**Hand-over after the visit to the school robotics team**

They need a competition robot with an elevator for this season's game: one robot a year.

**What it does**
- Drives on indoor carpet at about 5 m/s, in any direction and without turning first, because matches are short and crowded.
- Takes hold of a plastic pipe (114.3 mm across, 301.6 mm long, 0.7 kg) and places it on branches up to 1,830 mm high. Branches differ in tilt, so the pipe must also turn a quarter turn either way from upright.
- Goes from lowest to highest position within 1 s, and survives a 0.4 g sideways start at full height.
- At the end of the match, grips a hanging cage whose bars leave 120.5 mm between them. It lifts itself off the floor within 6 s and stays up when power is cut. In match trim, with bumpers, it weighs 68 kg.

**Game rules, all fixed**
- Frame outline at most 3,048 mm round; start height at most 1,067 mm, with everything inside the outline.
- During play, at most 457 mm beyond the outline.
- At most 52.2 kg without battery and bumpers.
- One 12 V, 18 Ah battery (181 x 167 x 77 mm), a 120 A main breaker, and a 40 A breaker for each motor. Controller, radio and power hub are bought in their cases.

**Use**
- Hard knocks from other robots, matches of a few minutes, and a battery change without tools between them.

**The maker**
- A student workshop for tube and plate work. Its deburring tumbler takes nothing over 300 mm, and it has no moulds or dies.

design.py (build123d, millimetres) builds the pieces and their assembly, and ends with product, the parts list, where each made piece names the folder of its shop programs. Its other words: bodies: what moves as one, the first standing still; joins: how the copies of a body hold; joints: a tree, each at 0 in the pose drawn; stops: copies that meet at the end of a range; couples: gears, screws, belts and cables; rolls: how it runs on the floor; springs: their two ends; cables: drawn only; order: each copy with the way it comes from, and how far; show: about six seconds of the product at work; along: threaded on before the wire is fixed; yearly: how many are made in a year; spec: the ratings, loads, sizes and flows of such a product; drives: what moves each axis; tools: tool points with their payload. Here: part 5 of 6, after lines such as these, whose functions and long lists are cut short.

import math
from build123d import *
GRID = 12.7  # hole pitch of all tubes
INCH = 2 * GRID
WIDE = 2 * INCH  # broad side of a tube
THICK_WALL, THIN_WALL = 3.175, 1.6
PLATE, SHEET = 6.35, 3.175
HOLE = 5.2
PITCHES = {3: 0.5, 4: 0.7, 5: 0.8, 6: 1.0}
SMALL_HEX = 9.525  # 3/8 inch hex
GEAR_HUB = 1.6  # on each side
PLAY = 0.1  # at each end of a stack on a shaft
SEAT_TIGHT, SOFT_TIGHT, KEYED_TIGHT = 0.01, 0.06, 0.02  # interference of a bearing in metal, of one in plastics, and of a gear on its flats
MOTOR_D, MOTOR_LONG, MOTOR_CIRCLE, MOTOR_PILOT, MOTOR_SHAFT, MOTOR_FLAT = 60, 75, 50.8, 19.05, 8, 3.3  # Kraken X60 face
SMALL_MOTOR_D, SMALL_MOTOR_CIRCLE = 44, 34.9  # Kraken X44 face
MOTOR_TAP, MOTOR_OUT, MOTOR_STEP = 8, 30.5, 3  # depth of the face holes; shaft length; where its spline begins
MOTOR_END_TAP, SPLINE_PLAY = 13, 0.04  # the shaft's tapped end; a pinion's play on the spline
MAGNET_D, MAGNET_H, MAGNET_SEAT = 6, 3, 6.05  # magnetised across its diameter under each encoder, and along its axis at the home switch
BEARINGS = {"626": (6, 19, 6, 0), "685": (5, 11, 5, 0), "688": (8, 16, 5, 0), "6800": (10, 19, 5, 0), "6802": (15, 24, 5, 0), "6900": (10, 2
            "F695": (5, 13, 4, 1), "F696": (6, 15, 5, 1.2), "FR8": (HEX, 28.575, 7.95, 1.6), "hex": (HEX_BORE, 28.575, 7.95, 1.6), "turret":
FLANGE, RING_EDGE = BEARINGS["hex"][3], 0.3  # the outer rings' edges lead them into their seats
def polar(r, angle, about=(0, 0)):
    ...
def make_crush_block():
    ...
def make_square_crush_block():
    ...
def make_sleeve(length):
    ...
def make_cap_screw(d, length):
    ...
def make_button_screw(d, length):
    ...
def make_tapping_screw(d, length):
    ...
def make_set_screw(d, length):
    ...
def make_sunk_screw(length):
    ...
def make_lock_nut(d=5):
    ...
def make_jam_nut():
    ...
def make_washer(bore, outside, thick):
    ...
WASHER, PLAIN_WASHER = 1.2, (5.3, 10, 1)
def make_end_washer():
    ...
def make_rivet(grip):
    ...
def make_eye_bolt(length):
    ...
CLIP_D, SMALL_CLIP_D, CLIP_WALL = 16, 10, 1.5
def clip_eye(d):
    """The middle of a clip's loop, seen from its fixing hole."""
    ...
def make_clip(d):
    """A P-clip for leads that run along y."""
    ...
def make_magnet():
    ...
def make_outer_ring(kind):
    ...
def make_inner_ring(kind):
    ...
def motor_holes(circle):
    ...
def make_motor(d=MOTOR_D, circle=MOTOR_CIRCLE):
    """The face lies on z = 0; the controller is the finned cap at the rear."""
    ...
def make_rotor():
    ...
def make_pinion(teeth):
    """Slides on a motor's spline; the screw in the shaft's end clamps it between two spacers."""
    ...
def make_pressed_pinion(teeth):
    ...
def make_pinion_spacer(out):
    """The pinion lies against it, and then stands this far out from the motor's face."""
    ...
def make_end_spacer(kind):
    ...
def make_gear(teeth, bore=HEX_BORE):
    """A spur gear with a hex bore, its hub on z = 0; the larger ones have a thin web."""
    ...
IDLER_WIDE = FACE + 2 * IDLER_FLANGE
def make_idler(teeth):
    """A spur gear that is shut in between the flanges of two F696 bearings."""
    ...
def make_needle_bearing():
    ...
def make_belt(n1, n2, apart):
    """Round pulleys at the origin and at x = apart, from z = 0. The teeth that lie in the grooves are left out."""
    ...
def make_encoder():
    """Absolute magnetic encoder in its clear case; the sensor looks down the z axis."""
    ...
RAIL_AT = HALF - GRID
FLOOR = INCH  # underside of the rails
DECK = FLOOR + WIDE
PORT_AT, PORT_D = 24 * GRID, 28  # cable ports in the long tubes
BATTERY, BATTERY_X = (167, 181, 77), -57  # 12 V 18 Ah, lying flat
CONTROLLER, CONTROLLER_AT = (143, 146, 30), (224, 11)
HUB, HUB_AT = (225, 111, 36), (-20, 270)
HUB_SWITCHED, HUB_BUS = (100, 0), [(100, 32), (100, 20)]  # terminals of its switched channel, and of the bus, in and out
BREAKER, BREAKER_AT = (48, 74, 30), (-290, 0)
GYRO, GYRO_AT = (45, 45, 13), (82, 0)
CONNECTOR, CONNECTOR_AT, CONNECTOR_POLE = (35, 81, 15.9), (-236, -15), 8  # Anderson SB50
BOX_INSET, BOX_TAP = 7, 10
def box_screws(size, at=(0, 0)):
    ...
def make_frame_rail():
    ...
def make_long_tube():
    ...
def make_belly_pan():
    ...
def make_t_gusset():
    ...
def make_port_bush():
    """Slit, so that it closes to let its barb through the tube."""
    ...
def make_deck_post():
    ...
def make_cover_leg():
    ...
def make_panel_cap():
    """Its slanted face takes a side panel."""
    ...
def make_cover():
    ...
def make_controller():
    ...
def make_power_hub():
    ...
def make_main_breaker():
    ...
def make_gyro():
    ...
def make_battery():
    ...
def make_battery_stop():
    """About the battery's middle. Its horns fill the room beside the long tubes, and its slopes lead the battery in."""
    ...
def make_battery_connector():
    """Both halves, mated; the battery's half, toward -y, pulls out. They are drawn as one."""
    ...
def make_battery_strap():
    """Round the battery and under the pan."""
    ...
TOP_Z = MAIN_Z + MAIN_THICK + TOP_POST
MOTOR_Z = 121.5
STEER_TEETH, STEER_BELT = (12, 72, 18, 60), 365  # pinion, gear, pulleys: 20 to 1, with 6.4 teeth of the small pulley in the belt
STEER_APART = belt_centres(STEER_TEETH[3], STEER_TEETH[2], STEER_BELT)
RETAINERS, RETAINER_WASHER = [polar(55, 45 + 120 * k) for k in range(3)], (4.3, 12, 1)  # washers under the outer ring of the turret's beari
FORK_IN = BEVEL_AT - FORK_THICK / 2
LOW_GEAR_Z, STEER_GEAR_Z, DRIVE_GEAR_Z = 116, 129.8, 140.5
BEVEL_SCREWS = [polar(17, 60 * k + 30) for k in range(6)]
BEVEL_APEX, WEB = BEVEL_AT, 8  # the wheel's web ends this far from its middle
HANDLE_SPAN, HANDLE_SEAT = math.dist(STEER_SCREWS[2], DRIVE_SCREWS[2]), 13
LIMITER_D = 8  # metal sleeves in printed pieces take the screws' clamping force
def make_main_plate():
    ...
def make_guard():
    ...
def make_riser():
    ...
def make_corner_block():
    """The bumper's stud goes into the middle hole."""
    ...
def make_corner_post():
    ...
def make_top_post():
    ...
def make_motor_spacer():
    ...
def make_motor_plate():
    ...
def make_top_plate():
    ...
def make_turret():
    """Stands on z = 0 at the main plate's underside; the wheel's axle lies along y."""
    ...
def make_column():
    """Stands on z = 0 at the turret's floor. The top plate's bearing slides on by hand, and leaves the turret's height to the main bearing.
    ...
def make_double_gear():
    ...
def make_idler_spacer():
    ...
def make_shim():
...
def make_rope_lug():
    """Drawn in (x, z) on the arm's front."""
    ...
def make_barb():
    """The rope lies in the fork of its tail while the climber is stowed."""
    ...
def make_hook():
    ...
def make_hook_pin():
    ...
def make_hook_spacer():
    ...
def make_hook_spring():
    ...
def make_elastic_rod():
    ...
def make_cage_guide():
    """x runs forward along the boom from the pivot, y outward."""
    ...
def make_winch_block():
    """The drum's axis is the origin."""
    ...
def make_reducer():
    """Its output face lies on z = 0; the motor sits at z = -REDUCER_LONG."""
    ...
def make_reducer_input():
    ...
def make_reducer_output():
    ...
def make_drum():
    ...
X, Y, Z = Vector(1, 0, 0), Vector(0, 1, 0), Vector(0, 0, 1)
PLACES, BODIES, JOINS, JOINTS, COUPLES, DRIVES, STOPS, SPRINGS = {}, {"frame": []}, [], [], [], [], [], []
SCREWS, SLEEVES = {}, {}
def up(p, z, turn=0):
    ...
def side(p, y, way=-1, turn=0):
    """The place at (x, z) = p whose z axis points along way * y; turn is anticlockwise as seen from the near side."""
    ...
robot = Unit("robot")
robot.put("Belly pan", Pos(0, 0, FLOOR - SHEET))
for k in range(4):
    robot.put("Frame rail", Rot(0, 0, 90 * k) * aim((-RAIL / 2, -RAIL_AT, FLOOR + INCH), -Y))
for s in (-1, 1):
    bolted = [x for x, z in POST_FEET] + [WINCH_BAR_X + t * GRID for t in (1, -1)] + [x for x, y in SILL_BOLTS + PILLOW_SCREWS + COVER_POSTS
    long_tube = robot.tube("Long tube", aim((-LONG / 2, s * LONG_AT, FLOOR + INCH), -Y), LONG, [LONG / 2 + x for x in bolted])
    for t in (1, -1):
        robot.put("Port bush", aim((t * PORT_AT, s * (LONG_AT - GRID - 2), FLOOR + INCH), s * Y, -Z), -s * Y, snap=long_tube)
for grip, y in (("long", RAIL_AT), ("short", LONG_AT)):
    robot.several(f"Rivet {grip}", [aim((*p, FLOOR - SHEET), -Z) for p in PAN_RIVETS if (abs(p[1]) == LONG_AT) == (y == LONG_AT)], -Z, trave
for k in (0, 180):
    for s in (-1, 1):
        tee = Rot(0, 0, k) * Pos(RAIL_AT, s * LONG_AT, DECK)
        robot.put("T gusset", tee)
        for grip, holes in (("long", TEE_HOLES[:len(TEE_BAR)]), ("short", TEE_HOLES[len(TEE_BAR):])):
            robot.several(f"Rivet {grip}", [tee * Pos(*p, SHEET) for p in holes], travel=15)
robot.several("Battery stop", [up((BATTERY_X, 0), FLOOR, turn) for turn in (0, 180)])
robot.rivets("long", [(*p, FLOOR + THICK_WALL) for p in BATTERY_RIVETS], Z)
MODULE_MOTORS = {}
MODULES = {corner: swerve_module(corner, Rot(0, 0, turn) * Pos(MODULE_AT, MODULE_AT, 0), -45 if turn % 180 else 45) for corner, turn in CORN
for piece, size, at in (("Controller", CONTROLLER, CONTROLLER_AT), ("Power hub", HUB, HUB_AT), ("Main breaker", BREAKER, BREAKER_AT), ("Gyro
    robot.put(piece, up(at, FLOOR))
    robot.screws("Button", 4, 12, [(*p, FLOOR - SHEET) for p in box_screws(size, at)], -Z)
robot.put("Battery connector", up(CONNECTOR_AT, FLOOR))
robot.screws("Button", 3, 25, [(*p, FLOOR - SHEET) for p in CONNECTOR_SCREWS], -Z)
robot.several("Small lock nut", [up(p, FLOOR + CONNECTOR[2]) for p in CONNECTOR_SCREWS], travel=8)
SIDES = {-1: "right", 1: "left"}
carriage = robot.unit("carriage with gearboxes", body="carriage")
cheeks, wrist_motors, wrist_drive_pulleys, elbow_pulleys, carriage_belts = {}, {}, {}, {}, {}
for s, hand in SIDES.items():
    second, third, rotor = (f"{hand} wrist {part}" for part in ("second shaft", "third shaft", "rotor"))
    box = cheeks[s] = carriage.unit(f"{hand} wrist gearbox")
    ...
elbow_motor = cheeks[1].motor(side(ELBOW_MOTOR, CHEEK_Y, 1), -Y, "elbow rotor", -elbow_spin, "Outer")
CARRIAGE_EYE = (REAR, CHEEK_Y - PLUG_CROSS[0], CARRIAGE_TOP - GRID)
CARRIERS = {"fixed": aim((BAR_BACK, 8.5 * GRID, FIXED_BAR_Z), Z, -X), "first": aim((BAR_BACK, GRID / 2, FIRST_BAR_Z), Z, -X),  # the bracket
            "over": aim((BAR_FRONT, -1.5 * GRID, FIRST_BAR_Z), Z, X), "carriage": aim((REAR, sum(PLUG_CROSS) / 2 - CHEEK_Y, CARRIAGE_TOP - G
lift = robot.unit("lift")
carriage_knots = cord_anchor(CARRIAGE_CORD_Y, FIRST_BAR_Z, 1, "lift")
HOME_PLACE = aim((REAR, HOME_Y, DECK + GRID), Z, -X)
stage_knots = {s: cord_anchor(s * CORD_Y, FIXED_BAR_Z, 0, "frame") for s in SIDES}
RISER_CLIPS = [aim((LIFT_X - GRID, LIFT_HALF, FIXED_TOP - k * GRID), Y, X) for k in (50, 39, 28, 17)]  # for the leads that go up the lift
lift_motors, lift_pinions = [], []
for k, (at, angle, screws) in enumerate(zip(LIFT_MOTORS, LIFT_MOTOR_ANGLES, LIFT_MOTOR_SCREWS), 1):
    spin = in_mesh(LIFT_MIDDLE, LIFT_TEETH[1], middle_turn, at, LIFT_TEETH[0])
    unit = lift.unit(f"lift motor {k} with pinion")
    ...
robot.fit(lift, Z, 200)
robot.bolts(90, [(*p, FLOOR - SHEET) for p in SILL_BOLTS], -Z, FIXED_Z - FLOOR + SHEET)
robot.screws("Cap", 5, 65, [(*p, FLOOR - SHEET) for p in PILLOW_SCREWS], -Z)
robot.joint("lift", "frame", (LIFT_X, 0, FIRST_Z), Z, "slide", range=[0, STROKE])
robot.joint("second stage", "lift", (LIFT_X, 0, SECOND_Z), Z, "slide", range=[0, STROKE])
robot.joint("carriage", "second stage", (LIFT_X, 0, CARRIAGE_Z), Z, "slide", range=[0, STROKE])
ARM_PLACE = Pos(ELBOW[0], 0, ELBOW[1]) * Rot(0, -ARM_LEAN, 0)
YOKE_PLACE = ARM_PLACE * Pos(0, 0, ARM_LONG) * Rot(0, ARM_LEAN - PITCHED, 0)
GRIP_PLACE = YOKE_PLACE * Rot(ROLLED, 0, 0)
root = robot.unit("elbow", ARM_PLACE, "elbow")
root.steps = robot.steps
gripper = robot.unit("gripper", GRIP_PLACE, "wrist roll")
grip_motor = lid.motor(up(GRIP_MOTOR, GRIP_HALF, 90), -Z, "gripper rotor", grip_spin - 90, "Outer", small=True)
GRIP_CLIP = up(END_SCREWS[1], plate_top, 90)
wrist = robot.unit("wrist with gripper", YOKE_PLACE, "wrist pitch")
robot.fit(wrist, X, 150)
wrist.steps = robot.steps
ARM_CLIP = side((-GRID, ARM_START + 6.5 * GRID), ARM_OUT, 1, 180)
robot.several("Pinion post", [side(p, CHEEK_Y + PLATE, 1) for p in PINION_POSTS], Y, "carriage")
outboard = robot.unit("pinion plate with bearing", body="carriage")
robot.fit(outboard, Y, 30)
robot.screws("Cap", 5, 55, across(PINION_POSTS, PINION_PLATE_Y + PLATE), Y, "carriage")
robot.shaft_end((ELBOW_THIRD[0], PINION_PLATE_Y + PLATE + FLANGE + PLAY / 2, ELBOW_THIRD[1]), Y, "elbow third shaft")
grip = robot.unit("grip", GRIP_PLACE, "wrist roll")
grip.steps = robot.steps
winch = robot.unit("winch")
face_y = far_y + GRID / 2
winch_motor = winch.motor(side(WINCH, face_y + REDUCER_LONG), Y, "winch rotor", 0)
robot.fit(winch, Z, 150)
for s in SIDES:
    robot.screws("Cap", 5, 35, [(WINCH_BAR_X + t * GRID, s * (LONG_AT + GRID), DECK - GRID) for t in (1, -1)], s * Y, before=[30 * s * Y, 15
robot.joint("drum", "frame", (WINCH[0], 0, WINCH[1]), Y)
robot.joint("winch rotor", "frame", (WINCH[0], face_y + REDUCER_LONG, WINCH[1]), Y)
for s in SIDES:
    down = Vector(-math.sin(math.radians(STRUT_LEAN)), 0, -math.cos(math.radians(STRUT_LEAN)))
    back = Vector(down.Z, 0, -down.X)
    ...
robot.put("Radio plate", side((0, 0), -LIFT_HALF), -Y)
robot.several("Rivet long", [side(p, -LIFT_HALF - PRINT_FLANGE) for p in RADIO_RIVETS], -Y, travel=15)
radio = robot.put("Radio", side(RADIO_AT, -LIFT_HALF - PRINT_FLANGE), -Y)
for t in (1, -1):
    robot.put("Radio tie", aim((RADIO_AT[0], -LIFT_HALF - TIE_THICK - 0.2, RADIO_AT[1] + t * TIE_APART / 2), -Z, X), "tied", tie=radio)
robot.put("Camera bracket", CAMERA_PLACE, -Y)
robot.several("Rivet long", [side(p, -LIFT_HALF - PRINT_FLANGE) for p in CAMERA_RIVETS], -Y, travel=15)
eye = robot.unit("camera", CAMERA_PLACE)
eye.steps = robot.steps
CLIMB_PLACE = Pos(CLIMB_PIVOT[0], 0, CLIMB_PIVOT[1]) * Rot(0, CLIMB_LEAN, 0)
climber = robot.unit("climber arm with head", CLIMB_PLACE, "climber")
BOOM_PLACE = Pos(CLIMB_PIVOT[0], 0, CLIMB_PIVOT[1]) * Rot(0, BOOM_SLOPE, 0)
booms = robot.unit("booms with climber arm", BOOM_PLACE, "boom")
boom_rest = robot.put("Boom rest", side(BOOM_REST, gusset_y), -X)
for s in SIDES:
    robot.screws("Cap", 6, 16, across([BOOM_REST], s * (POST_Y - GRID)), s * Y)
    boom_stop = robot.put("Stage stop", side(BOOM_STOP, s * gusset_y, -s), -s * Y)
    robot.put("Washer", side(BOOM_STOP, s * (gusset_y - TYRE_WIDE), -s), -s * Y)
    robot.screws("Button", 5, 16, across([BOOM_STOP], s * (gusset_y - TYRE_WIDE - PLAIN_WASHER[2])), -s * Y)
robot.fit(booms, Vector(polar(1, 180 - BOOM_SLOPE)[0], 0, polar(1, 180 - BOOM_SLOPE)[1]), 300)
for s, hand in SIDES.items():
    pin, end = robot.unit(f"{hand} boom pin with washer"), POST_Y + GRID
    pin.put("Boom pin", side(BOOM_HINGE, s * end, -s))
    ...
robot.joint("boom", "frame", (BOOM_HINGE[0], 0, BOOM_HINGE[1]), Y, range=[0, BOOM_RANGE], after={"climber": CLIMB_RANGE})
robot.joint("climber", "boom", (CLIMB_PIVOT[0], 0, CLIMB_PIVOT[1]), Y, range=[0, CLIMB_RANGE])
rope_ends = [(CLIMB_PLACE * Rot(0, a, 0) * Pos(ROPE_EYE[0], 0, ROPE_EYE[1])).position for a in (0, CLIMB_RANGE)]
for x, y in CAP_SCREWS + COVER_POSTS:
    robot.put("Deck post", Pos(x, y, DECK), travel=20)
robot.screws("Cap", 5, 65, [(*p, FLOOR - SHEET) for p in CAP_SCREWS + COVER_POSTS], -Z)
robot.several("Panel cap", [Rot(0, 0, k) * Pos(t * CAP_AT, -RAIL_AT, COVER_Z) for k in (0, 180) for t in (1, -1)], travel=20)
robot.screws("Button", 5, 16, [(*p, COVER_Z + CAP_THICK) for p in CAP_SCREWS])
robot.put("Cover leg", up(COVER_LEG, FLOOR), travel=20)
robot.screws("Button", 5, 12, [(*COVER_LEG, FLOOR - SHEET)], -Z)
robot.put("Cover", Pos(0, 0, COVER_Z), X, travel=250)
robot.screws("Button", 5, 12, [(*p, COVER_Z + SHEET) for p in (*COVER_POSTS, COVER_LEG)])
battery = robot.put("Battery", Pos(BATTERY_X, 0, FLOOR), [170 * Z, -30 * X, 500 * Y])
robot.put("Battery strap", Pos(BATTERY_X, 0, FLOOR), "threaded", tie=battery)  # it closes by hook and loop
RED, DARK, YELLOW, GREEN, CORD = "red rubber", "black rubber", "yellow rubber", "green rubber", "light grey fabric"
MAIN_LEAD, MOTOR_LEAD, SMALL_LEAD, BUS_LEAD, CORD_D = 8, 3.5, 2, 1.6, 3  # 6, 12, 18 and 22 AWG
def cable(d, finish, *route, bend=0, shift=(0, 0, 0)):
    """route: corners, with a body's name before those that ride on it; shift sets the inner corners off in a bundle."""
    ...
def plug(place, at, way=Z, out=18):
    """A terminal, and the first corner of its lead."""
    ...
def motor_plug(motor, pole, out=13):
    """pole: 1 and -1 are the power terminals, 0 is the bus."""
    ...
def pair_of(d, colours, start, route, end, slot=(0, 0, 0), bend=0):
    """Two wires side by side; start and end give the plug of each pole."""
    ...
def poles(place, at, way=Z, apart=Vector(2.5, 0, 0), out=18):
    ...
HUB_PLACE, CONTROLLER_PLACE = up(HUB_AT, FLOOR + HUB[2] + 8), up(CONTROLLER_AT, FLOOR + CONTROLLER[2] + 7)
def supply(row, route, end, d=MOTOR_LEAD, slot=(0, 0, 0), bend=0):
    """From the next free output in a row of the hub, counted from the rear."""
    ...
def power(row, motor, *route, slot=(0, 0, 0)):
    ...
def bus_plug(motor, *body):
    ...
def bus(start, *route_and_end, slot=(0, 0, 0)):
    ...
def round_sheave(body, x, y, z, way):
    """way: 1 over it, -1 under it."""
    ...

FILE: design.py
for s in SIDES:
    y, (up_knot, down_knot) = s * CORD_Y, stage_knots[s]
    cable(CORD_D, CORD, up_knot, *round_sheave("lift", BAR_FRONT + SHEAVE_OUT, y, FIRST_BAR_Z, 1), "second stage", (REAR - EYE_OUT, y, SECOND_Z + GRID + 5.5), bend=SHEAVE_R)
    cable(CORD_D, CORD, down_knot, *round_sheave("lift", REAR - SHEAVE_OUT, y, FIRST_Z + GRID, -1), "second stage", (REAR - EYE_OUT, y, SECOND_Z + GRID - 5.5), bend=SHEAVE_R)
for knot, z, way in zip(carriage_knots, (SECOND_TOP - GRID, SECOND_Z + GRID), (1, -1)):
    cable(CORD_D, CORD, "lift", knot, *round_sheave("second stage", REAR - SHEAVE_OUT, CARRIAGE_CORD_Y, z, way), "carriage", (REAR - EYE_OUT, CARRIAGE_EYE[1] + 5.5, CARRIAGE_EYE[2]), bend=SHEAVE_R)

# Two crossed stays brace the lift sideways: each runs from the fixed rear bar to a loop through the far side rail, and is drawn tight by a hitch
STAY = "#f08a4b fabric"
for s in SIDES:
    head, foot = Vector(REAR_BAR_X, -s * 9 * GRID, FIXED_BAR_Z - INCH), Vector(0, s * RAIL_AT, DECK)
    hitch, rise = foot + (head - foot) * 0.11, (head - foot).normalized()
    cable(CORD_D, STAY, head, hitch)
    cable(2.4 * CORD_D, STAY, hitch + rise * 5, hitch - rise * 5)
    for t in (1, -1):
        edge = s * RAIL_AT + t * (GRID + 2 * CORD_D)
        cable(CORD_D, STAY, hitch, (0, edge, DECK + CORD_D), (0, edge, FLOOR + INCH), (0, s * RAIL_AT + t * GRID, FLOOR + INCH))

# Winch rope, and the climber's elastics: the red ones raise the arm, 25 N each; the black ones draw the booms down.
# Those are latex, 110 long when slack, and stretch from 176 to 308 as the booms are stowed, where each pulls 44 N
for s in SIDES:
    rod, knot = (BOOM_PLACE * Pos(ROD_STEP, s * (BOOM_Y - 5), GRID + PLATE + ROD_LONG - 6)).position, (CLIMB_PLACE * Pos(GRID + EYE_OUT, 0, ELASTIC_Z)).position
    cable(6, RED, "boom", rod, "climber", knot)
    cable(11, RED, "boom", rod, rod + (knot - rod).normalized() * 20)
    cable(6, DARK, (-RAIL_AT, s * WIDE, DECK), "boom", (BOOM_PLACE * Pos(TIE_STEP, s * WIDE, -BOOM_TIE_D / 2)).position)
rope_x, rope_z = polar((DRUM_D + ROPE_D) / 2, 200, WINCH)
drum_end = Vector(rope_x, 0, rope_z)
lug_eye, pull = rope_ends[0], (drum_end - rope_ends[0]).normalized()
cable(ROPE_D, CORD, "climber", lug_eye + pull * 30, "drum", drum_end)
for s in SIDES:  # its loop through the lug
    cable(ROPE_D, CORD, "climber", lug_eye + pull * 30, lug_eye + s * 17 * Y + pull * 12, lug_eye + s * 17 * Y, lug_eye + s * 3 * Y)

# Battery, breaker and hub
battery_plus, battery_minus = (plug(Pos(BATTERY_X, 0, FLOOR), (7 - BATTERY[0] / 2, s * 72, BATTERY[2] - 10), out=out) for s, out in ((1, 62), (-1, 38)))
plug_plus, plug_minus, socket_plus, socket_minus = (plug(up(CONNECTOR_AT, FLOOR), (s * CONNECTOR_POLE, t * CONNECTOR[1] / 2, CONNECTOR[2] / 2), t * Y, out) for t, out in ((-1, 27), (1, 55)) for s in (-1, 1))
breaker_in, breaker_out = (plug(up(BREAKER_AT, FLOOR), (0, s * 24, BREAKER[2] + 12), out=out) for s, out in ((1, 75), (-1, 45)))
hub_plus, hub_minus = (plug(HUB_PLACE, (-100, s * 12, 0), out=out) for s, out in ((1, 80), (-1, 62)))
cable(MAIN_LEAD, RED, *battery_plus, (-133, -84, 154), (-244, -82, 154), *plug_plus[::-1])
cable(MAIN_LEAD, DARK, *battery_minus, (-228, -82, 130), *plug_minus[::-1])
cable(MAIN_LEAD, RED, *socket_plus, (-244, 80, 142), *breaker_in[::-1])
cable(MAIN_LEAD, RED, *breaker_out, (-268, 60, 105), (-268, 170, 105), (-175, 175, 135), *hub_plus[::-1])
cable(MAIN_LEAD, DARK, *socket_minus, (-228, 80, 165), (-130, 130, 165), (-120, 200, 131), *hub_minus[::-1])

# Drive base
PORT_Z, LOW_RUN = FLOOR + INCH, FLOOR + 7
FRONT_PORTS = [(PORT_AT, y, PORT_Z) for y in (158, -158)]
REAR_PORTS = [(x, y, PORT_Z) for x, y in ((-PORT_AT, 158), (-PORT_AT, 78), (-328, 50), (-328, -50), (-PORT_AT, -78), (-PORT_AT, -158))]
ACROSS = [(-102, 218, 116), (-102, 165, 70), (-70, 142, 46), (67, 142, 46), (67, 136, 85), (67, 92, 85), (67, 75, 58), (67, -75, 58), (67, -92, 85)]  # round the battery, which is lifted and taken out to the left
TO_LIFT_MOTORS = [*ACROSS, (40, -97, 86), (4, -99, 114)]
(right_drive, right_steer), (left_drive, left_steer), (rear_left_drive, rear_left_steer), (rear_right_drive, rear_right_steer) = MODULE_MOTORS.values()
TO_REAR, TO_FRONT = [(-150, 305, 92), (-160, 260, LOW_RUN + 4)], [(112, 305, 92), (150, 260, LOW_RUN + 4)]
power(1, rear_left_steer, *TO_REAR)
power(1, rear_left_drive, *TO_REAR, (-230, 200, LOW_RUN), slot=(0, -7, 0))

power(1, rear_right_steer, *TO_REAR, (-230, 165, PORT_Z), *REAR_PORTS, slot=(-3.5, 0, 3))
power(1, rear_right_drive, *TO_REAR, (-230, 165, PORT_Z), *REAR_PORTS, (-225, -215, LOW_RUN + 4), slot=(3.5, 0, -3))
supply(1, [(112, 305, 92), (145, 215, 90), (145, 70, 90)], poles(CONTROLLER_PLACE, (-60, 35, 0)), SMALL_LEAD)
power(1, right_drive, *TO_FRONT, (230, 165, PORT_Z), *FRONT_PORTS, (PORT_AT - 4, -172, LOW_RUN - 3), slot=(3.5, 0, 3))
power(1, right_steer, *TO_FRONT, (230, 165, PORT_Z), *FRONT_PORTS, (225, -215, LOW_RUN + 4), slot=(-3.5, 0, -3))
power(1, left_steer, *TO_FRONT, (230, 200, LOW_RUN), slot=(0, -7, 0))
power(1, left_drive, *TO_FRONT)
power(-1, winch_motor, (-140, 205, 96), (-172, 190, 96))
pair_of(SMALL_LEAD, (RED, DARK), poles(HUB_PLACE, (*HUB_SWITCHED, 0), out=40), [(-110, 262, 120), (-125, 160, 150), (-215, 105, 160), (-244, 54, 130)],
        poles(side(WINCH, face_y + REDUCER_LONG / 2, -1, SOLENOID_ANGLE), (SOLENOID[1], 0, 0), X, Z * 2.5, 12), bend=14)
for motor in lift_motors[::-1]:
    power(-1, motor, *TO_LIFT_MOTORS)
for (corner, on_frame), (_, steer_motor) in zip(MODULES.items(), MODULE_MOTORS.values()):
    top = TOP_Z + PLATE + 7
    cable(3, DARK, *[on_frame.point(p) for p in ((-10.3, -10.3, top), (-92, -52, top), (-92, -52, LOW_RUN))], *motor_plug(steer_motor, 0)[::-1])

# Radio, camera, lamp and sensors
RADIO_PLACE = side(RADIO_AT, -LIFT_HALF - PRINT_FLANGE)
HANGING = [(45, -250, 480), (55, -248, 405), (15, -250, 330), (-34, -256, 213), (-50, -258, 160)]
TO_CONTROLLER = [(-75, -262, 70), (-40, -290, LOW_RUN), (140, -262, LOW_RUN), (145, -150, 90), (152, -70, 90)]
CAMERA_SOCKET = (BRACKET_WALL[1] + PLATE + CAMERA[0] / 2, CAMERA[1] / 2 - CAMERA_OUT - 20, -CAMERA[2] / 2)
radio_socket = [plug(RADIO_PLACE, (x, 10 - RADIO[2] / 2, 44), -Y, 45) for x in (-12, 4)]
for socket, lead in radio_socket:
    cable(10, DARK, socket, socket + (lead - socket) * 0.8)  # the plugs' boots
cable(5, DARK, *radio_socket[0], *HANGING, *TO_CONTROLLER, *plug(CONTROLLER_PLACE, (-60, -35, 0), out=28)[::-1], bend=60)
cable(5, DARK, *radio_socket[1], (60, -250, 420), (30, -245, 335), (40, -226, 240), (100, -226, 235), *plug(CAMERA_PLACE, CAMERA_SOCKET, -Z, 40)[::-1], bend=60)
supply(-1, [*ACROSS, (67, -138, 85), (67, -142, 44), (-95, -150, 44), (-100, -230, 118), (-38, -264, 215), (-4, -258, 325), (44, -252, 403), (72, -250, 456)], poles(RADIO_PLACE, (17, -RADIO[2] / 2, 44), -Y, out=40), SMALL_LEAD, (0, 0, 6), 40)
supply(-1, [(100, 224, 96), (150, 222, 96), (150, -200, 110), (160, -215, 150), (120, -225, 210)], poles(CAMERA_PLACE, Vector(CAMERA_SOCKET) + 12 * Y, -Z, out=28), SMALL_LEAD, bend=30)
cable(3, "dark red rubber", (REAR_BAR_X - GRID - 6, LAMP_AT[0] + 15, LAMP_AT[1]), (-22, -125, 835), (-25, -140, 760), (-45, -144, 660), (-48, -200, 563), (-33, -215, 455), (10, -240, 400), *HANGING[2:], *TO_CONTROLLER,
      *plug(CONTROLLER_PLACE, (-40, -62, 0), out=24)[::-1], bend=40, shift=(0, -4, 0))
cable(3, DARK, *plug(HOME_PLACE, (MAGNET_H + HOME_GAP + 6, 0, 16), X, 8), (54, HOME_Y, 68), (120, 25, 62), (145, 62, 90), *plug(CONTROLLER_PLACE, (-40, 62, 0))[::-1])
GYRO_PLACE = up(GYRO_AT, FLOOR + GYRO[2] / 2)
gyro_supply = poles(GYRO_PLACE, (GYRO[0] / 2, 14, 0), X, Y)
supply(1, [(112, 305, 92), (145, 215, 90), (145, 70, 90), (135, 40, LOW_RUN)], gyro_supply, BUS_LEAD, (0, 0, 4))

# Up the lift. The leads are clipped to the far fixed rail; one cable chain takes them to the first stage, behind the rear bars, and another to the carriage, in front.
# Each chain is 15 x 22, and its 11 x 16 inside is 52% full; it is drawn as a thick cable, and the first one's loop, which rises by half the stroke, as standing
FIRST_LOOP_Z, SECOND_LOOP_Z = 470, 255


def carrier_end(end, z):
    """A point on the axis of a bracket's ring."""
    return (CARRIERS[end] * Pos(CARRIER_OUT, CARRIER_CRANK * (end in ("over", "carriage")), z)).position


def carrier_loop(ends, z):
    return [(p.X, p.Y, z) for p in (carrier_end(end, 0) for end in ends)]


def through_clip(place, d, half):
    return [(place * Pos(clip_eye(d) + Y * y)).position for y in (-half, half)]


first_loop, second_loop = carrier_loop(("fixed", "first"), FIRST_LOOP_Z), carrier_loop(("over", "carriage"), SECOND_LOOP_Z)
cable(CARRIER_D, "dark grey plastic", carrier_end("fixed", SHELF[1]), *first_loop, "lift", carrier_end("first", SHELF[1]), bend=50)
cable(CARRIER_D, "black plastic", "lift", carrier_end("over", SHELF[1]), "second stage", *second_loop, "carriage", carrier_end("carriage", SHELF[1]), bend=50)
riser_x, riser_y, _ = through_clip(RISER_CLIPS[0], CLIP_D, 0)[0]
UP_THE_LIFT = [(100, 228, 96), (125, 232, 125), (riser_x, riser_y + 14, 185), (riser_x, riser_y, 225), (riser_x, riser_y, 715), (70, 226, 755), (-32, 226, 850), (-40, 165, 900), carrier_end("fixed", 45), *first_loop,
               "lift", carrier_end("first", 48), carrier_end("over", 48), "second stage", *second_loop, "carriage", carrier_end("carriage", 36), (147, -38, CARRIAGE_TOP + 20)]
UNDER_CHEEK = [(145, -38, CARRIAGE_Z - 10)]


def on(place, *points):
    return [(place * Pos(*p)).position for p in points]


arm_clip, grip_clip = on(ARM_PLACE, *through_clip(ARM_CLIP, SMALL_CLIP_D, 14)), on(GRIP_PLACE, *through_clip(GRIP_CLIP, SMALL_CLIP_D, 23)[::-1])
UP_THE_ARM = [(206, -104, 184), (250, -104, 204), (286, -104, 255), (318, -106, 304), "elbow", (308, -109, 332), (260, -109, 345), (252, -105, 372)]
BESIDE_THE_ARM = on(ARM_PLACE, (-8, -106, 105), (-6, -108, 165))
BEHIND_THE_ARM = on(ARM_PLACE, (-38, -103, 80), (-40, 103, 72), (-24, 104, 96))
# Between the clips on the arm's far side and on the gripper hangs a loop in a braided sleeve, long enough to reach over the wrist at any pitch and roll
WRIST_LOOP = [*arm_clip, *on(ARM_PLACE, (-28, 116, 170), (-30, 126, ARM_LONG)), "wrist pitch", *on(YOKE_PLACE, (-2, 112, 70), (-4, 62, 122)), "wrist roll", *grip_clip]
OVER_THE_WRIST = [*BEHIND_THE_ARM, *WRIST_LOOP, *on(GRIP_PLACE, (72, 74, 96), (74, 66, 10))]
cable(SMALL_CLIP_D - 0.4, "black fabric", "elbow", *WRIST_LOOP, bend=39)
for motor, slot, route in ((elbow_motor, (2, 2, 0), []), (wrist_motors[-1], (-2, 2, 0), [*UNDER_CHEEK, (175, -150, CARRIAGE_Z - 10)]), (wrist_motors[1], (2, -2, 0), [*UNDER_CHEEK, (175, 150, CARRIAGE_Z - 10)]),
                           (grip_motor, (0, 0, 0), [*UNDER_CHEEK, *UP_THE_ARM, *OVER_THE_WRIST, *on(GRIP_PLACE, (84, 36, -30))])):
    supply(-1, [*UP_THE_LIFT, *route], lambda pole: motor_plug(motor, pole), slot=slot, bend=39)
cable(3, DARK, *plug(CONTROLLER_PLACE, (-22, 62, 0), out=28), (150, 90, 92), (148, 200, 92), *UP_THE_LIFT[1:], (235, -48, 362), *plug(side(ELBOW, 4 - CHEEK_Y), (0, 20, 0), Y, 16)[::-1], bend=39)

# The bus, from the controller to the gripper's motor; the resistor that ends it there is left out
pitch_encoder = poles(ARM_PLACE, (0, -ELBOW_GEAR_Y - 9, ARM_LONG - 14.5), -Z, X, 12)
roll_encoder = poles(GRIP_PLACE, (FORE_X + PLATE + 9, 14.5, 0), Y, Z, 12)
gyro = poles(GYRO_PLACE, (GYRO[0] / 2, -8, 0), X, Y)
hub_in, hub_out = (poles(HUB_PLACE, (*at, 0), out=14) for at in HUB_BUS)
bus(poles(CONTROLLER_PLACE, (-60, 0, 0)), (140, 5, 78), (135, -2, LOW_RUN), gyro)
bus(gyro, (125, -80, LOW_RUN), (PORT_AT, -80, PORT_Z), FRONT_PORTS[1], bus_plug(right_drive), slot=(-4, 0, 5))
for drive_motor, steer_motor in MODULE_MOTORS.values():
    bus(bus_plug(drive_motor), bus_plug(steer_motor))
bus(bus_plug(right_steer), bus_plug(rear_right_drive))
bus(bus_plug(rear_right_steer), (-150, -180, LOW_RUN), (-110, -150, 95), (-90, -108, 108), bus_plug(lift_motors[1]))
bus(bus_plug(lift_motors[1]), (-30, -105, 125), bus_plug(lift_motors[0]))
bus(bus_plug(lift_motors[0]), *TO_LIFT_MOTORS[:1:-1], (-135, 175, 60), bus_plug(winch_motor), slot=(0, 0, 3))
bus(bus_plug(winch_motor), (-185, 175, 60), (-230, 200, LOW_RUN), bus_plug(rear_left_drive))
bus(bus_plug(rear_left_steer), (-150, 334, LOW_RUN), (80, 334, LOW_RUN), (80, 334, 83), hub_in)
bus(hub_out, (104, 294, 83), (104, 310, LOW_RUN), bus_plug(left_drive))
bus(bus_plug(left_steer), (160, 225, LOW_RUN), *UP_THE_LIFT[1:], bus_plug(elbow_motor))
bus(bus_plug(elbow_motor, "carriage"), *UNDER_CHEEK, (175, 150, CARRIAGE_Z - 10), bus_plug(wrist_motors[1]), slot=(7, 0, 0))
bus(bus_plug(wrist_motors[1], "carriage"), (186, 150, CARRIAGE_Z - 12), (186, -150, CARRIAGE_Z - 12), bus_plug(wrist_motors[-1]))
bus(bus_plug(wrist_motors[-1], "carriage"), (186, -150, CARRIAGE_Z - 2), *UP_THE_ARM, *BESIDE_THE_ARM, pitch_encoder, slot=(2, -1, 0))
bus(lambda pole: ["elbow", *pitch_encoder(pole)], *BESIDE_THE_ARM[::-1], *OVER_THE_WRIST, roll_encoder, slot=(1, -1, 1))
bus(lambda pole: ["wrist roll", *roll_encoder(pole)], *on(GRIP_PLACE, (84, 26, -20)), bus_plug(grip_motor))

# The encoders' fused supply; on the base it is spliced to each steering encoder's lead, at the motor's bus plug
supply(-1, [*UP_THE_LIFT, *UNDER_CHEEK, *UP_THE_ARM, *BESIDE_THE_ARM], pitch_encoder, BUS_LEAD, (-2, -1, 0), 39)
pair_of(BUS_LEAD, (RED, DARK), lambda pole: ["elbow", *pitch_encoder(pole)], [*BESIDE_THE_ARM[::-1], *OVER_THE_WRIST], roll_encoder, bend=14)
for start, route, end in ((gyro_supply, [(120, -80, LOW_RUN), (PORT_AT, -80, PORT_Z), FRONT_PORTS[1], (225, -215, LOW_RUN)], right_steer),
                          (bus_plug(right_steer), [(150, -334, LOW_RUN), (-150, -334, LOW_RUN), (-225, -215, LOW_RUN)], rear_right_steer),
                          (bus_plug(rear_right_steer), [*REAR_PORTS[::-1], (-230, 165, PORT_Z), (-180, 240, LOW_RUN)], rear_left_steer),
                          (bus_plug(rear_left_steer), [(-150, 332, LOW_RUN), (150, 332, LOW_RUN), (230, 215, LOW_RUN)], left_steer)):
    pair_of(BUS_LEAD, (RED, DARK), start, route, bus_plug(end), (0, 0, -2), 14)
ALUMINIUM, SHAFT_ALLOY, PETG, PC = "aluminium 6061-T6", "aluminium 7075-T6", "PETG", "PC"
BRIGHT, DARK_STEEL = "aluminium", "blackened steel"
PALE, GREY, DARK_GREY, BLACK = (f"{colour} anodised aluminium" for colour in ("#cfcac0", "#7c7c76", "#45453f", "#1c1c1c"))
ORANGE, SLATE, BLUE, RUBBER = "#e0701c plastic", "#4d5f73 plastic", "#27457f plastic", "black rubber"
X60 = "brushless motor Kraken X60 with controller and encoder, 12 V, 6000 rpm, 7.09 N m stall"
X44 = "brushless motor Kraken X44 with controller and encoder, 12 V, 7530 rpm, 4.05 N m stall"
SHEAVE = "ball bearing cord sheave 40 x 9, 6 bore"
BORE_SENSOR = "absolute through-bore encoder, 1/2 inch hex, 5 V"
REDUCER = "planetary gearbox 100:1, 1/2 inch hex output, with ratchet and its release solenoid, 12 V 0.8 A"
WHEEL = "billet wheel 101.6 x 38.1 with nitrile tread"


def made(name, material, finish, **more):
    return {"folder": name.lower().replace(" ", "_"), "material": material, "finish": finish, **more}


def bought(what, material, finish, grams, threads=None, **more):
    return {"bought": what, "material": material, "finish": finish, "grams": grams, **({"threads": threads} if threads else {}), **more}


def taps(d, points, start, end):
    return [{"male": False, "d": d, "pitch": PITCHES[d], "from": [*p, start], "to": [*p, end]} for p in points]


def copies(piece, shape):
    return [Part(shape.wrapped.Moved(place.wrapped)) for place in PLACES[piece]]


if __name__ == "__main__":
    assembly = Compound(children=[
        *copies("Belly pan", make_belly_pan()),  # Belly pan
        *copies("Frame rail", make_frame_rail()),  # Frame rail
        *copies("Long tube", make_long_tube()),  # Long tube
        *copies("Crush block", make_crush_block()),  # Crush block
        *copies("Port bush", make_port_bush()),  # Port bush
        *copies("Rivet long", make_rivet(SHEET + THICK_WALL)),  # Rivet long
        *copies("Rivet short", make_rivet(SHEET + THIN_WALL)),  # Rivet short
        *copies("T gusset", make_t_gusset()),  # T gusset
        *copies("Battery stop", make_battery_stop()),  # Battery stop
        *copies("Main plate", make_main_plate()),  # Main plate
        *copies("Bearing turret outer", make_outer_ring("turret")),  # Bearing turret outer
        *copies("Bearing turret inner", make_inner_ring("turret")),  # Bearing turret inner
        *copies("Retainer washer", make_washer(*RETAINER_WASHER)),  # Retainer washer
        *copies("Bearing F695 outer", make_outer_ring("F695")),  # Bearing F695 outer
        *copies("Bearing F695 inner", make_inner_ring("F695")),  # Bearing F695 inner
        *copies("Turret", make_turret()),  # Turret
        *copies("Column", make_column()),  # Column
        *copies("Encoder magnet", make_magnet()),  # Encoder magnet
        *copies("Magnet", make_magnet()),  # Magnet
        *copies("Bearing 688 outer", make_outer_ring("688")),  # Bearing 688 outer
        *copies("Bearing 688 inner", make_inner_ring("688")),  # Bearing 688 inner
        *copies("Bevel shaft", make_bevel_shaft()),  # Bevel shaft
        *copies("Shim", make_shim()),  # Shim
        *copies("Pinion 16T", make_pressed_pinion(16)),  # Pinion 16T
        *copies("Wheel", make_wheel()),  # Wheel
        *copies("Tread", make_tread()),  # Tread
        *copies("Wheel bevel", make_wheel_bevel()),  # Wheel bevel
        *copies("Bearing 6900 outer", make_outer_ring("6900")),  # Bearing 6900 outer
        *copies("Bearing 6900 inner", make_inner_ring("6900")),  # Bearing 6900 inner
        *copies("Wheel axle", make_wheel_axle()),  # Wheel axle
        *copies("Wheel spacer", make_washer(10.1, 14, FORK_IN - HUB_END)),  # Wheel spacer
        *copies("Fork", make_fork()),  # Fork
        *copies("Needle bearing", make_needle_bearing()),  # Needle bearing
        *copies("Steering shaft", make_steering_shaft()),  # Steering shaft
        *copies("Steering belt", make_belt(STEER_TEETH[3], STEER_TEETH[2], STEER_APART)),  # Steering belt
        *copies("Steering gear", make_gear(STEER_TEETH[1], SMALL_HEX - KEYED_TIGHT)),  # Steering gear
        *copies("Double gear", make_double_gear()),  # Double gear
        *copies("Bearing 6802 outer", make_outer_ring("6802")),  # Bearing 6802 outer
        *copies("Bearing 6802 inner", make_inner_ring("6802")),  # Bearing 6802 inner
        *copies("Top plate", make_top_plate()),  # Top plate
        *copies("Bearing 6800 outer", make_outer_ring("6800")),  # Bearing 6800 outer
        *copies("Bearing 6800 inner", make_inner_ring("6800")),  # Bearing 6800 inner
        *copies("Idler spacer", make_idler_spacer()),  # Idler spacer
        *copies("Idler 40T", make_idler(40)),  # Idler 40T
        *copies("Bearing F696 outer", make_outer_ring("F696")),  # Bearing F696 outer
        *copies("Bearing F696 inner", make_inner_ring("F696")),  # Bearing F696 inner
        *copies("Idler shim", make_washer(6.1, 9, IDLER_WIDE - 2 * BEARINGS["F696"][2])),  # Idler shim
        *copies("Top post", make_top_post()),  # Top post
        *copies("Motor", make_motor()),  # Motor
        *copies("Motor shaft", make_rotor()),  # Motor shaft
        *copies("Drive pinion spacer", make_pinion_spacer(DRIVE_GEAR_Z - MOTOR_Z)),  # Drive pinion spacer
        *copies("Steering pinion spacer", make_pinion_spacer(STEER_GEAR_Z - MOTOR_Z)),  # Steering pinion spacer
        *copies("Inner pinion spacer", make_pinion_spacer(PLATE + FLANGE + PLAY + GEAR_HUB)),  # Inner pinion spacer
        *copies("Outer pinion spacer", make_pinion_spacer(PLATE + FLANGE + GEAR_HUB)),  # Outer pinion spacer
        *copies("Drive end spacer", make_end_spacer("Drive")),  # Drive end spacer
        *copies("Steering end spacer", make_end_spacer("Steering")),  # Steering end spacer
        *copies("Gearbox end spacer", make_end_spacer("Gearbox")),  # Gearbox end spacer
        *copies("Motor plate", make_motor_plate()),  # Motor plate
        *copies("Pinion 14T", make_pinion(14)),  # Pinion 14T
        *copies("Motor spacer", make_motor_spacer()),  # Motor spacer
        *copies("Handle", make_handle()),  # Handle
        *copies("Handle sleeve", make_washer(HOLE, LIMITER_D, HANDLE_SEAT)),  # Handle sleeve
        *copies("Washer", make_washer(*PLAIN_WASHER)),  # Washer
        *copies("Encoder", make_encoder()),  # Encoder
        *copies("Corner block", make_corner_block()),  # Corner block
        *copies("Riser", make_riser()),  # Riser
        *copies("Corner post", make_corner_post()),  # Corner post
        *copies("Guard", make_guard()),  # Guard
        *copies("Controller", make_controller()),  # Controller
        *copies("Power hub", make_power_hub()),  # Power hub
        *copies("Main breaker", make_main_breaker()),  # Main breaker
        *copies("Gyro", make_gyro()),  # Gyro
        *copies("Battery connector", make_battery_connector()),  # Battery connector
        *copies("Small lock nut", make_lock_nut(3)),  # Small lock nut
        *copies("Cheek plate", make_cheek_plate()),  # Cheek plate
        *copies("Bearing hex outer", make_outer_ring("hex")),  # Bearing hex outer
        *copies("Bearing hex inner", make_inner_ring("hex")),  # Bearing hex inner
        *copies("Pinion 12T", make_pinion(12)),  # Pinion 12T
        *copies("Bearing FR8 outer", make_outer_ring("FR8")),  # Bearing FR8 outer
        *copies("Bearing FR8 inner", make_inner_ring("FR8")),  # Bearing FR8 inner
        *copies("Wrist drive shaft", make_wrist_drive_shaft()),  # Wrist drive shaft
        *copies("Gear 40T", make_gear(40)),  # Gear 40T
        *copies("Gear 18T", make_gear(18)),  # Gear 18T
        *copies("Sleeve 14_6", make_sleeve(SLEEVES["Sleeve 14_6"])),  # Sleeve 14_6
        *copies("Sleeve 12_7", make_sleeve(SLEEVES["Sleeve 12_7"])),  # Sleeve 12_7
        *copies("Gear 44T", make_gear(44)),  # Gear 44T
        *copies("Small pulley", make_small_pulley()),  # Small pulley
        *copies("Cheek post", make_cheek_post()),  # Cheek post
        *copies("Inner plate", make_inner_plate()),  # Inner plate
        *copies("Elbow encoder", make_elbow_encoder()),  # Elbow encoder
        *copies("Elbow encoder hub", make_elbow_encoder_hub()),  # Elbow encoder hub
        *copies("Carriage bar", make_carriage_bar()),  # Carriage bar
        *copies("Tube plug", make_tube_plug()),  # Tube plug
        *copies("Eye bolt short", make_eye_bolt(12)),  # Eye bolt short
        *copies("Cranked bracket", make_carrier_bracket(CARRIER_CRANK)),  # Cranked bracket
        *copies("Carrier bracket", make_carrier_bracket()),  # Carrier bracket
        *copies("Sleeve 50_8", make_sleeve(SLEEVES["Sleeve 50_8"])),  # Sleeve 50_8
        *copies("Elbow second shaft", make_elbow_second_shaft()),  # Elbow second shaft
        *copies("Gear 60T", make_gear(60)),  # Gear 60T
        *copies("Elbow third shaft", make_elbow_third_shaft()),  # Elbow third shaft
        *copies("End washer", make_end_washer()),  # End washer
        *copies("Shaft cap", make_shaft_cap()),  # Shaft cap
        *copies("Sleeve 28_6", make_sleeve(SLEEVES["Sleeve 28_6"])),  # Sleeve 28_6
        *copies("Carriage side", make_carriage_side()),  # Carriage side
        *copies("Guide block", make_guide_block()),  # Guide block
        *copies("Guide roller", make_roller("626")),  # Guide roller
        *copies("Side roller", make_roller("685")),  # Side roller
        *copies("Dowel", make_dowel()),  # Dowel
        *copies("Short bar", make_short_bar()),  # Short bar
        *copies("Pad", make_buffer(PAD)),  # Pad
        *copies("Top buffer", make_buffer(SECOND_TOP - INCH - CARRIAGE_TOP - STROKE)),  # Top buffer
        *copies("Stage rail", make_stage_rail()),  # Stage rail
        *copies("Sheave block", make_sheave_block()),  # Sheave block
        *copies("Sheave", make_sheave()),  # Sheave
        *copies("Sheave hub", make_sheave_hub()),  # Sheave hub
        *copies("Sheave pin", make_sheave_pin()),  # Sheave pin
        *copies("Lock nut", make_lock_nut()),  # Lock nut
        *copies("First bottom bar", make_first_bottom_bar()),  # First bottom bar
        *copies("Anchor plug", make_tube_plug(cross=ANCHOR_CROSS)),  # Anchor plug
        *copies("Chain anchor", make_chain_anchor()),  # Chain anchor
        *copies("Chain tensioner", make_chain_tensioner()),  # Chain tensioner
        *copies("Chain pin", make_chain_pin()),  # Chain pin
        *copies("Jam nut", make_jam_nut()),  # Jam nut
        *copies("First rear bar", make_first_rear_bar()),  # First rear bar
        *copies("Cord anchor", make_cord_anchor()),  # Cord anchor
        *copies("Draw eye", make_eye_bolt(DRAW_EYE)),  # Draw eye
        *copies("Stage plate", make_stage_plate()),  # Stage plate
        *copies("Stage stop", make_stage_stop()),  # Stage stop
        *copies("Rivet stop", make_rivet(TYRE_WIDE + THIN_WALL)),  # Rivet stop
        *copies("Stage tyre", make_tyre(STAGE_TYRE)),  # Stage tyre

        *copies("Eye bolt long", make_eye_bolt(35)),  # Eye bolt long
        *copies("Wide bar", make_wide_bar()),  # Wide bar
        *copies("Buffer", make_buffer(FIRST_Z - FIXED_Z)),  # Buffer
        *copies("Home sensor", make_home_sensor()),  # Home sensor
        *copies("Signal lamp", make_signal_lamp()),  # Signal lamp
        *copies("Fixed rail", make_fixed_rail()),  # Fixed rail
        *copies("Strut gusset", make_strut_gusset()),  # Strut gusset
        *copies("Lift plate", make_lift_plate()),  # Lift plate
        *copies("Lift stop", make_lift_stop()),  # Lift stop
        *copies("Lift tyre", make_tyre(LIFT_TYRE)),  # Lift tyre
        *copies("Cable clip", make_clip(CLIP_D)),  # Cable clip
        *copies("Small cable clip", make_clip(SMALL_CLIP_D)),  # Small cable clip
        *copies("Sprocket", make_sprocket()),  # Sprocket
        *copies("Sleeve 28_4", make_sleeve(SLEEVES["Sleeve 28_4"])),  # Sleeve 28_4
        *copies("Sleeve 11_0", make_sleeve(SLEEVES["Sleeve 11_0"])),  # Sleeve 11_0
        *copies("Sleeve 39_8", make_sleeve(SLEEVES["Sleeve 39_8"])),  # Sleeve 39_8
        *copies("Lift shaft", make_lift_shaft()),  # Lift shaft
        *copies("Pillow block", make_pillow_block()),  # Pillow block
        *copies("Top shaft", make_top_shaft()),  # Top shaft
        *copies("Shaft hanger", make_shaft_hanger()),  # Shaft hanger
        *copies("Chain", make_chain()),  # Chain
        *copies("Lift middle shaft", make_lift_middle_shaft()),  # Lift middle shaft
        *copies("Gear 50T", make_gear(50)),  # Gear 50T
        *copies("Lift post", make_lift_post()),  # Lift post
        *copies("Lift outer plate", make_lift_outer_plate()),  # Lift outer plate
        *copies("Elbow spacer", make_elbow_spacer()),  # Elbow spacer
        *copies("Elbow pulley", make_elbow_pulley()),  # Elbow pulley
        *copies("Sleeve 23_8", make_sleeve(SLEEVES["Sleeve 23_8"])),  # Sleeve 23_8
        *copies("Sleeve 9_1", make_sleeve(SLEEVES["Sleeve 9_1"])),  # Sleeve 9_1
        *copies("Wrist yoke", make_wrist_yoke()),  # Wrist yoke
        *copies("Mitre gear", make_mitre_gear()),  # Mitre gear
        *copies("Circlip", make_circlip()),  # Circlip
        *copies("Gripper back plate", make_gripper_back_plate()),  # Gripper back plate
        *copies("End block", make_end_block()),  # End block
        *copies("Gripper fore plate", make_gripper_fore_plate()),  # Gripper fore plate
        *copies("Gripper bottom plate", make_gripper_bottom_plate()),  # Gripper bottom plate
        *copies("Roller tube", make_roller_tube()),  # Roller tube
        *copies("Dark wheel", make_compliant_wheel()),  # Dark wheel
        *copies("Roller axle", make_roller_axle()),  # Roller axle
        *copies("Roller pulley", make_roller_pulley()),  # Roller pulley
        *copies("Roller shim", make_washer(10.1, 16, GRIP_HALF - ROLLER_END)),  # Roller shim
        *copies("Roller screw", make_tapping_screw(*ROLLER_SCREW)),  # Roller screw
        *copies("Right gripper belt", make_belt(*GRIP_PULLEYS, GRIP_BELT_APART[-1])),  # Right gripper belt
        *copies("Hex collar", make_hex_collar()),  # Hex collar
        *copies("Green wheel", make_compliant_wheel()),  # Green wheel
        *copies("Left gripper belt", make_belt(*GRIP_PULLEYS, GRIP_BELT_APART[1])),  # Left gripper belt
        *copies("Sleeve 141_4", make_sleeve(SLEEVES["Sleeve 141_4"])),  # Sleeve 141_4
        *copies("Gripper top plate", make_gripper_top_plate()),  # Gripper top plate
        *copies("Idler bolt", make_sunk_screw(30)),  # Idler bolt
        *copies("Small motor", make_motor(SMALL_MOTOR_D, SMALL_MOTOR_CIRCLE)),  # Small motor
        *copies("Small motor shaft", make_rotor()),  # Small motor shaft
        *copies("Gripper idler spacer", make_gripper_idler_spacer()),  # Gripper idler spacer
        *copies("Idler 28T", make_idler(28)),  # Idler 28T
        *copies("Large lock nut", make_lock_nut(6)),  # Large lock nut
        *copies("Sleeve 27_8", make_sleeve(SLEEVES["Sleeve 27_8"])),  # Sleeve 27_8
        *copies("Spare pulley", make_small_pulley()),  # Spare pulley
        *copies("Outrigger post", make_outrigger_post()),  # Outrigger post
        *copies("Outrigger plate", make_outrigger_plate()),  # Outrigger plate
        *copies("Long jackshaft", make_long_jackshaft()),  # Long jackshaft
        *copies("Jackshaft", make_jackshaft()),  # Jackshaft
        *copies("Long set screw", make_set_screw(4, 6)),  # Long set screw
        *copies("Wrist axle", make_wrist_axle()),  # Wrist axle
        *copies("Set screw", make_set_screw(4, 5)),  # Set screw
        *copies("Inner wrist spacer", make_wrist_spacer(MITRE_BACK - BEARINGS["6802"][2] - YOKE_HALF)),  # Inner wrist spacer
        *copies("Middle wrist spacer", make_wrist_spacer(WRIST_PULLEY_END - BEARINGS["6802"][2] - MITRE_BACK)),  # Middle wrist spacer
        *copies("Wrist pulley", make_wrist_pulley()),  # Wrist pulley
        *copies("Outer wrist spacer", make_wrist_spacer(CHEEK_Y - WRIST_PULLEY_END - PLAY / 2)),  # Outer wrist spacer
        *copies("Arm tie", make_arm_tie()),  # Arm tie
        *copies("Arm tube", make_arm_tube()),  # Arm tube
        *copies("Arm plate", make_arm_plate()),  # Arm plate
        *copies("Wrist plate", make_wrist_plate()),  # Wrist plate
        *copies("Tie clamp", make_tie_clamp()),  # Tie clamp
        *copies("Elbow axle", make_elbow_axle()),  # Elbow axle
        *copies("Elbow gear", make_elbow_gear()),  # Elbow gear
        *copies("Pinion post", make_pinion_post()),  # Pinion post
        *copies("Pinion plate", make_pinion_plate()),  # Pinion plate
        *copies("Pivot cap", make_pivot_cap()),  # Pivot cap
        *copies("Arm belt", make_belt(*WRIST_PULLEYS[1:], ARM_LONG)),  # Arm belt
        *copies("Carriage belt", make_belt(*WRIST_PULLEYS[:2], LOW_BELT_APART)),  # Carriage belt
        *copies("Pipe", make_pipe()),  # Pipe
        *copies("Rear post", make_rear_post()),  # Rear post
        *copies("Post crush block", make_post_crush_block()),  # Post crush block
        *copies("Strut", make_strut()),  # Strut
        *copies("Panel ear", make_panel_ear()),  # Panel ear
        *copies("Strut foot", make_strut_foot()),  # Strut foot
        *copies("Foot sleeve", make_washer(HOLE, LIMITER_D, FOOT_THICK)),  # Foot sleeve
        *copies("Boom gusset", make_boom_gusset()),  # Boom gusset
        *copies("Radio plate", make_radio_plate()),  # Radio plate
        *copies("Radio", make_radio()),  # Radio
        *copies("Radio tie", make_radio_tie()),  # Radio tie
        *copies("Camera bracket", make_camera_bracket()),  # Camera bracket
        *copies("Emblem disc", make_emblem_disc()),  # Emblem disc
        *copies("Camera", make_camera()),  # Camera
        *copies("Winch block", make_winch_block()),  # Winch block
        *copies("Reducer", make_reducer()),  # Reducer
        *copies("Reducer output", make_reducer_output()),  # Reducer output
        *copies("Reducer input", make_reducer_input()),  # Reducer input
        *copies("Drum", make_drum()),  # Drum
        *copies("Climber arm", make_climber_arm()),  # Climber arm
        *copies("Head plug", make_tube_plug(LUG_SCREWS)),  # Head plug
        *copies("Rope lug", make_rope_lug()),  # Rope lug
        *copies("Climber cheek", make_climber_cheek()),  # Climber cheek
        *copies("Climber bush", make_climber_bush()),  # Climber bush
        *copies("Climber foot", make_climber_foot()),  # Climber foot
        *copies("Barb", make_barb()),  # Barb
        *copies("Hook pin", make_hook_pin()),  # Hook pin
        *copies("Hook spacer", make_hook_spacer()),  # Hook spacer
        *copies("Hook", make_hook()),  # Hook
        *copies("Hook spring", make_hook_spring()),  # Hook spring
        *copies("Cross shaft", make_cross_shaft()),  # Cross shaft
        *copies("Shaft collar", make_shaft_collar()),  # Shaft collar
        *copies("Boom", make_boom()),  # Boom
        *copies("Boom tie", make_boom_tie()),  # Boom tie
        *copies("Boom rest", make_boom_rest()),  # Boom rest
        *copies("Boom pin", make_boom_pin()),  # Boom pin
        *copies("Square crush block", make_square_crush_block()),  # Square crush block
        *copies("Cage guide", make_cage_guide()),  # Cage guide
        *copies("Elastic rod", make_elastic_rod()),  # Elastic rod
        *copies("Deck post", make_deck_post()),  # Deck post
        *copies("Panel cap", make_panel_cap()),  # Panel cap
        *copies("Cover leg", make_cover_leg()),  # Cover leg
        *copies("Cover", make_cover()),  # Cover
        *copies("Battery", make_battery()),  # Battery
        *copies("Battery strap", make_battery_strap()),  # Battery strap
        *copies("Button screw M3x8", make_button_screw(3, 8)),  # Button screw M3x8
        *copies("Button screw M3x25", make_button_screw(3, 25)),  # Button screw M3x25
        *copies("Button screw M4x8", make_button_screw(4, 8)),  # Button screw M4x8
        *copies("Button screw M4x12", make_button_screw(4, 12)),  # Button screw M4x12
        *copies("Button screw M4x20", make_button_screw(4, 20)),  # Button screw M4x20
        *copies("Button screw M5x12", make_button_screw(5, 12)),  # Button screw M5x12
        *copies("Button screw M5x16", make_button_screw(5, 16)),  # Button screw M5x16
        *copies("Button screw M5x20", make_button_screw(5, 20)),  # Button screw M5x20
        *copies("Button screw M5x25", make_button_screw(5, 25)),  # Button screw M5x25
        *copies("Button screw M5x35", make_button_screw(5, 35)),  # Button screw M5x35
        *copies("Button screw M5x40", make_button_screw(5, 40)),  # Button screw M5x40
        *copies("Button screw M5x45", make_button_screw(5, 45)),  # Button screw M5x45
        *copies("Button screw M5x60", make_button_screw(5, 60)),  # Button screw M5x60
        *copies("Button screw M6x16", make_button_screw(6, 16)),  # Button screw M6x16
        *copies("Button screw M6x25", make_button_screw(6, 25)),  # Button screw M6x25
        *copies("Cap screw M5x16", make_cap_screw(5, 16)),  # Cap screw M5x16
        *copies("Cap screw M5x30", make_cap_screw(5, 30)),  # Cap screw M5x30
        *copies("Cap screw M5x35", make_cap_screw(5, 35)),  # Cap screw M5x35
        *copies("Cap screw M5x40", make_cap_screw(5, 40)),  # Cap screw M5x40
        *copies("Cap screw M5x45", make_cap_screw(5, 45)),  # Cap screw M5x45
        *copies("Cap screw M5x50", make_cap_screw(5, 50)),  # Cap screw M5x50
        *copies("Cap screw M5x55", make_cap_screw(5, 55)),  # Cap screw M5x55
        *copies("Cap screw M5x60", make_cap_screw(5, 60)),  # Cap screw M5x60
        *copies("Cap screw M5x65", make_cap_screw(5, 65)),  # Cap screw M5x65
        *copies("Cap screw M5x70", make_cap_screw(5, 70)),  # Cap screw M5x70
        *copies("Cap screw M5x75", make_cap_screw(5, 75)),  # Cap screw M5x75
        *copies("Cap screw M5x90", make_cap_screw(5, 90)),  # Cap screw M5x90
        *copies("Cap screw M5x95", make_cap_screw(5, 95)),  # Cap screw M5x95
        *copies("Cap screw M6x16", make_cap_screw(6, 16)),  # Cap screw M6x16
        *copies("Cap screw M6x35", make_cap_screw(6, 35)),  # Cap screw M6x35
    ])

product = {
    "name": "FRC competition robot with elevator",
    "yearly": 1,
    "pieces": {
        "Belly pan": made("Belly pan", ALUMINIUM, BRIGHT),
        "Frame rail": made("Frame rail", ALUMINIUM, GREY),
        "Long tube": made("Long tube", ALUMINIUM, GREY),
        "Crush block": made("Crush block", PETG, "black plastic"),
        "Port bush": made("Port bush", PETG, ORANGE),
        "Rivet long": bought("aluminium blind rivet 3/16 inch, grip 1/4 inch", "aluminium", BRIGHT, 0.9, set=True),
        "Rivet short": bought("aluminium blind rivet 3/16 inch, grip 3/16 inch", "aluminium", BRIGHT, 0.8, set=True),
        "T gusset": made("T gusset", ALUMINIUM, BRIGHT),
        "Battery stop": made("Battery stop", PETG, "black plastic"),
        "Main plate": made("Main plate", ALUMINIUM, BRIGHT),
        "Bearing turret outer": bought("thin section bearing 88.9 x 101.6 x 6.35, four-point contact", "steel", "steel", 42),
        "Bearing turret inner": bought("thin section bearing 88.9 x 101.6 x 6.35, four-point contact", "steel", "steel", 34),
        "Retainer washer": bought("large washer DIN 9021, 4.3 x 12 x 1", "steel", DARK_STEEL, 0.8),
        "Bearing F695 outer": bought("flanged ball bearing F695ZZ, 5 x 13 x 4", "steel", "steel", 2),
        "Bearing F695 inner": bought("flanged ball bearing F695ZZ, 5 x 13 x 4", "steel", "steel", 0.8),
        "Turret": made("Turret", ALUMINIUM, BRIGHT),
        "Column": made("Column", ALUMINIUM, BRIGHT),
        "Encoder magnet": bought("neodymium disc magnet 6 x 3, N35, magnetised across its diameter", "NdFeB", "chrome", 0.6),
        "Magnet": {"bought": "MAGNET 6x3"},
        "Bearing 688 outer": {"bought": "BEARING 688"},
        "Bearing 688 inner": {"bought": "BEARING 688"},
        "Bevel shaft": bought("bevel pinion shaft with nose journal, module 1.5, 15 teeth, hardened", "steel", DARK_STEEL, 48),
        "Shim": bought("spacer ring 8 x 11 x 2", "steel", "steel", 0.7),
        "Pinion 16T": bought("spur pinion 20 DP, 16 teeth, 8 mm bore, hardened", "steel", DARK_STEEL, 20),
        "Wheel": bought(WHEEL, "aluminium", DARK_GREY, 135, taps(4, BEVEL_SCREWS, WEB, -WEB)),
        "Tread": bought(WHEEL, "rubber NBR", "grey rubber", 55),
        "Wheel bevel": bought("bevel gear, module 1.5, 45 teeth, hardened", "steel", "steel", 130),
        "Bearing 6900 outer": {"bought": "BEARING 6900"},
        "Bearing 6900 inner": {"bought": "BEARING 6900"},
        "Wheel axle": made("Wheel axle", ALUMINIUM, BRIGHT),
        "Wheel spacer": bought("spacer ring 10 x 14 x 3", "aluminium", BRIGHT, 0.6),
        "Fork": made("Fork", ALUMINIUM, BRIGHT),
        "Needle bearing": bought("drawn cup needle roller bearing HK0609, 6 x 10 x 9", "steel", "steel", 2.5),
        "Steering shaft": bought("timing pulley shaft HTD 5M, 18 teeth, 3/8 inch hex", "aluminium 7075-T6", BLACK, 30),
        "Steering belt": bought("timing belt HTD 5M, 9 wide, endless, 365 long", "rubber", RUBBER, 11),
        "Steering gear": bought("spur gear 20 DP, 72 teeth, 3/8 inch hex bore", "aluminium 7075-T6", BLACK, 105),
        "Double gear": bought("double spur gear 20 DP, 50 and 28 teeth, bored for two 6802", "aluminium 7075-T6", BLACK, 95),
        "Bearing 6802 outer": {"bought": "BEARING 6802"},
        "Bearing 6802 inner": {"bought": "BEARING 6802"},
        "Top plate": made("Top plate", ALUMINIUM, BRIGHT),
        "Bearing 6800 outer": {"bought": "BEARING 6800"},
        "Bearing 6800 inner": {"bought": "BEARING 6800"},
        "Idler spacer": made("Idler spacer", ALUMINIUM, BRIGHT),
        "Idler 40T": bought("spur gear 20 DP, 40 teeth, 15 mm bearing bore", "aluminium 7075-T6", BLACK, 48),
        "Bearing F696 outer": bought("flanged ball bearing F696ZZ, 6 x 15 x 5", "steel", "steel", 3.2),
        "Bearing F696 inner": bought("flanged ball bearing F696ZZ, 6 x 15 x 5", "steel", "steel", 1.1),
        "Idler shim": bought("spacer ring 6 x 9 x 1.9", "steel", "steel", 0.5),
        "Top post": made("Top post", ALUMINIUM, BRIGHT),
        "Motor": bought(X60, "aluminium and copper", "black paint", 513, taps(5, motor_holes(MOTOR_CIRCLE), 0, -MOTOR_TAP)),
        "Motor shaft": bought(X60, "steel", "steel", 27, taps(5, [(0, 0)], MOTOR_OUT, MOTOR_OUT - MOTOR_END_TAP)),
        "Drive pinion spacer": bought("spacer for an 8 mm motor spline, 16 long", "aluminium", BLACK, 2),
        "Steering pinion spacer": bought("spacer for an 8 mm motor spline, 5.3 long", "aluminium", BLACK, 0.7),
        "Inner pinion spacer": bought("spacer for an 8 mm motor spline, 6.65 long", "aluminium", BLACK, 0.8),
        "Outer pinion spacer": bought("spacer for an 8 mm motor spline, 6.55 long", "aluminium", BLACK, 0.8),
        "Drive end spacer": bought("spacer for an 8 mm motor spline, 2.3 long", "aluminium", BLACK, 0.3),
        "Steering end spacer": bought("spacer for an 8 mm motor spline, 13 long", "aluminium", BLACK, 1.5),
        "Gearbox end spacer": bought("spacer for an 8 mm motor spline, 11.7 long", "aluminium", BLACK, 1.4),
        "Motor plate": made("Motor plate", ALUMINIUM, BRIGHT),
        "Pinion 14T": bought("spur pinion 20 DP, 14 teeth, 8 mm bore, hardened", "steel", DARK_STEEL, 14),
        "Motor spacer": made("Motor spacer", ALUMINIUM, BRIGHT),
        "Handle": made("Handle", PETG, SLATE),
        "Handle sleeve": bought("spacer sleeve 5.2 x 8 x 13", "steel", "zinc steel", 3),
        "Washer": {"bought": "ISO7089 M5", "finish": DARK_STEEL},
        "Encoder": bought("absolute magnetic encoder with CAN, 12 V 0.06 A, in its clear case", "PC", "clear", 14),
        "Corner block": made("Corner block", ALUMINIUM, BRIGHT),
        "Riser": made("Riser", ALUMINIUM, BRIGHT),
        "Corner post": made("Corner post", ALUMINIUM, BLACK),
        "Guard": made("Guard", ALUMINIUM, BRIGHT),
        "Controller": bought("robot controller roboRIO 2, 12 V 45 W", "ABS", "grey plastic", 330, taps(4, box_screws(CONTROLLER), 0, BOX_TAP)),
        "Power hub": bought("power distribution hub with CAN, 12 V, fifteen 40 A breakers, five fuses of 3 to 10 A, one switched and fused channel", "ABS", "black plastic", 620, taps(4, box_screws(HUB), 0, BOX_TAP)),
        "Main breaker": bought("main breaker switch 120 A, 12 V, with trip button", "bakelite", "black plastic", 150, taps(4, box_screws(BREAKER), 0, BOX_TAP)),
        "Gyro": bought("inertial sensor with CAN, 12 V 0.05 A", "ABS", "black plastic", 30, taps(4, box_screws(GYRO), 0, BOX_TAP)),
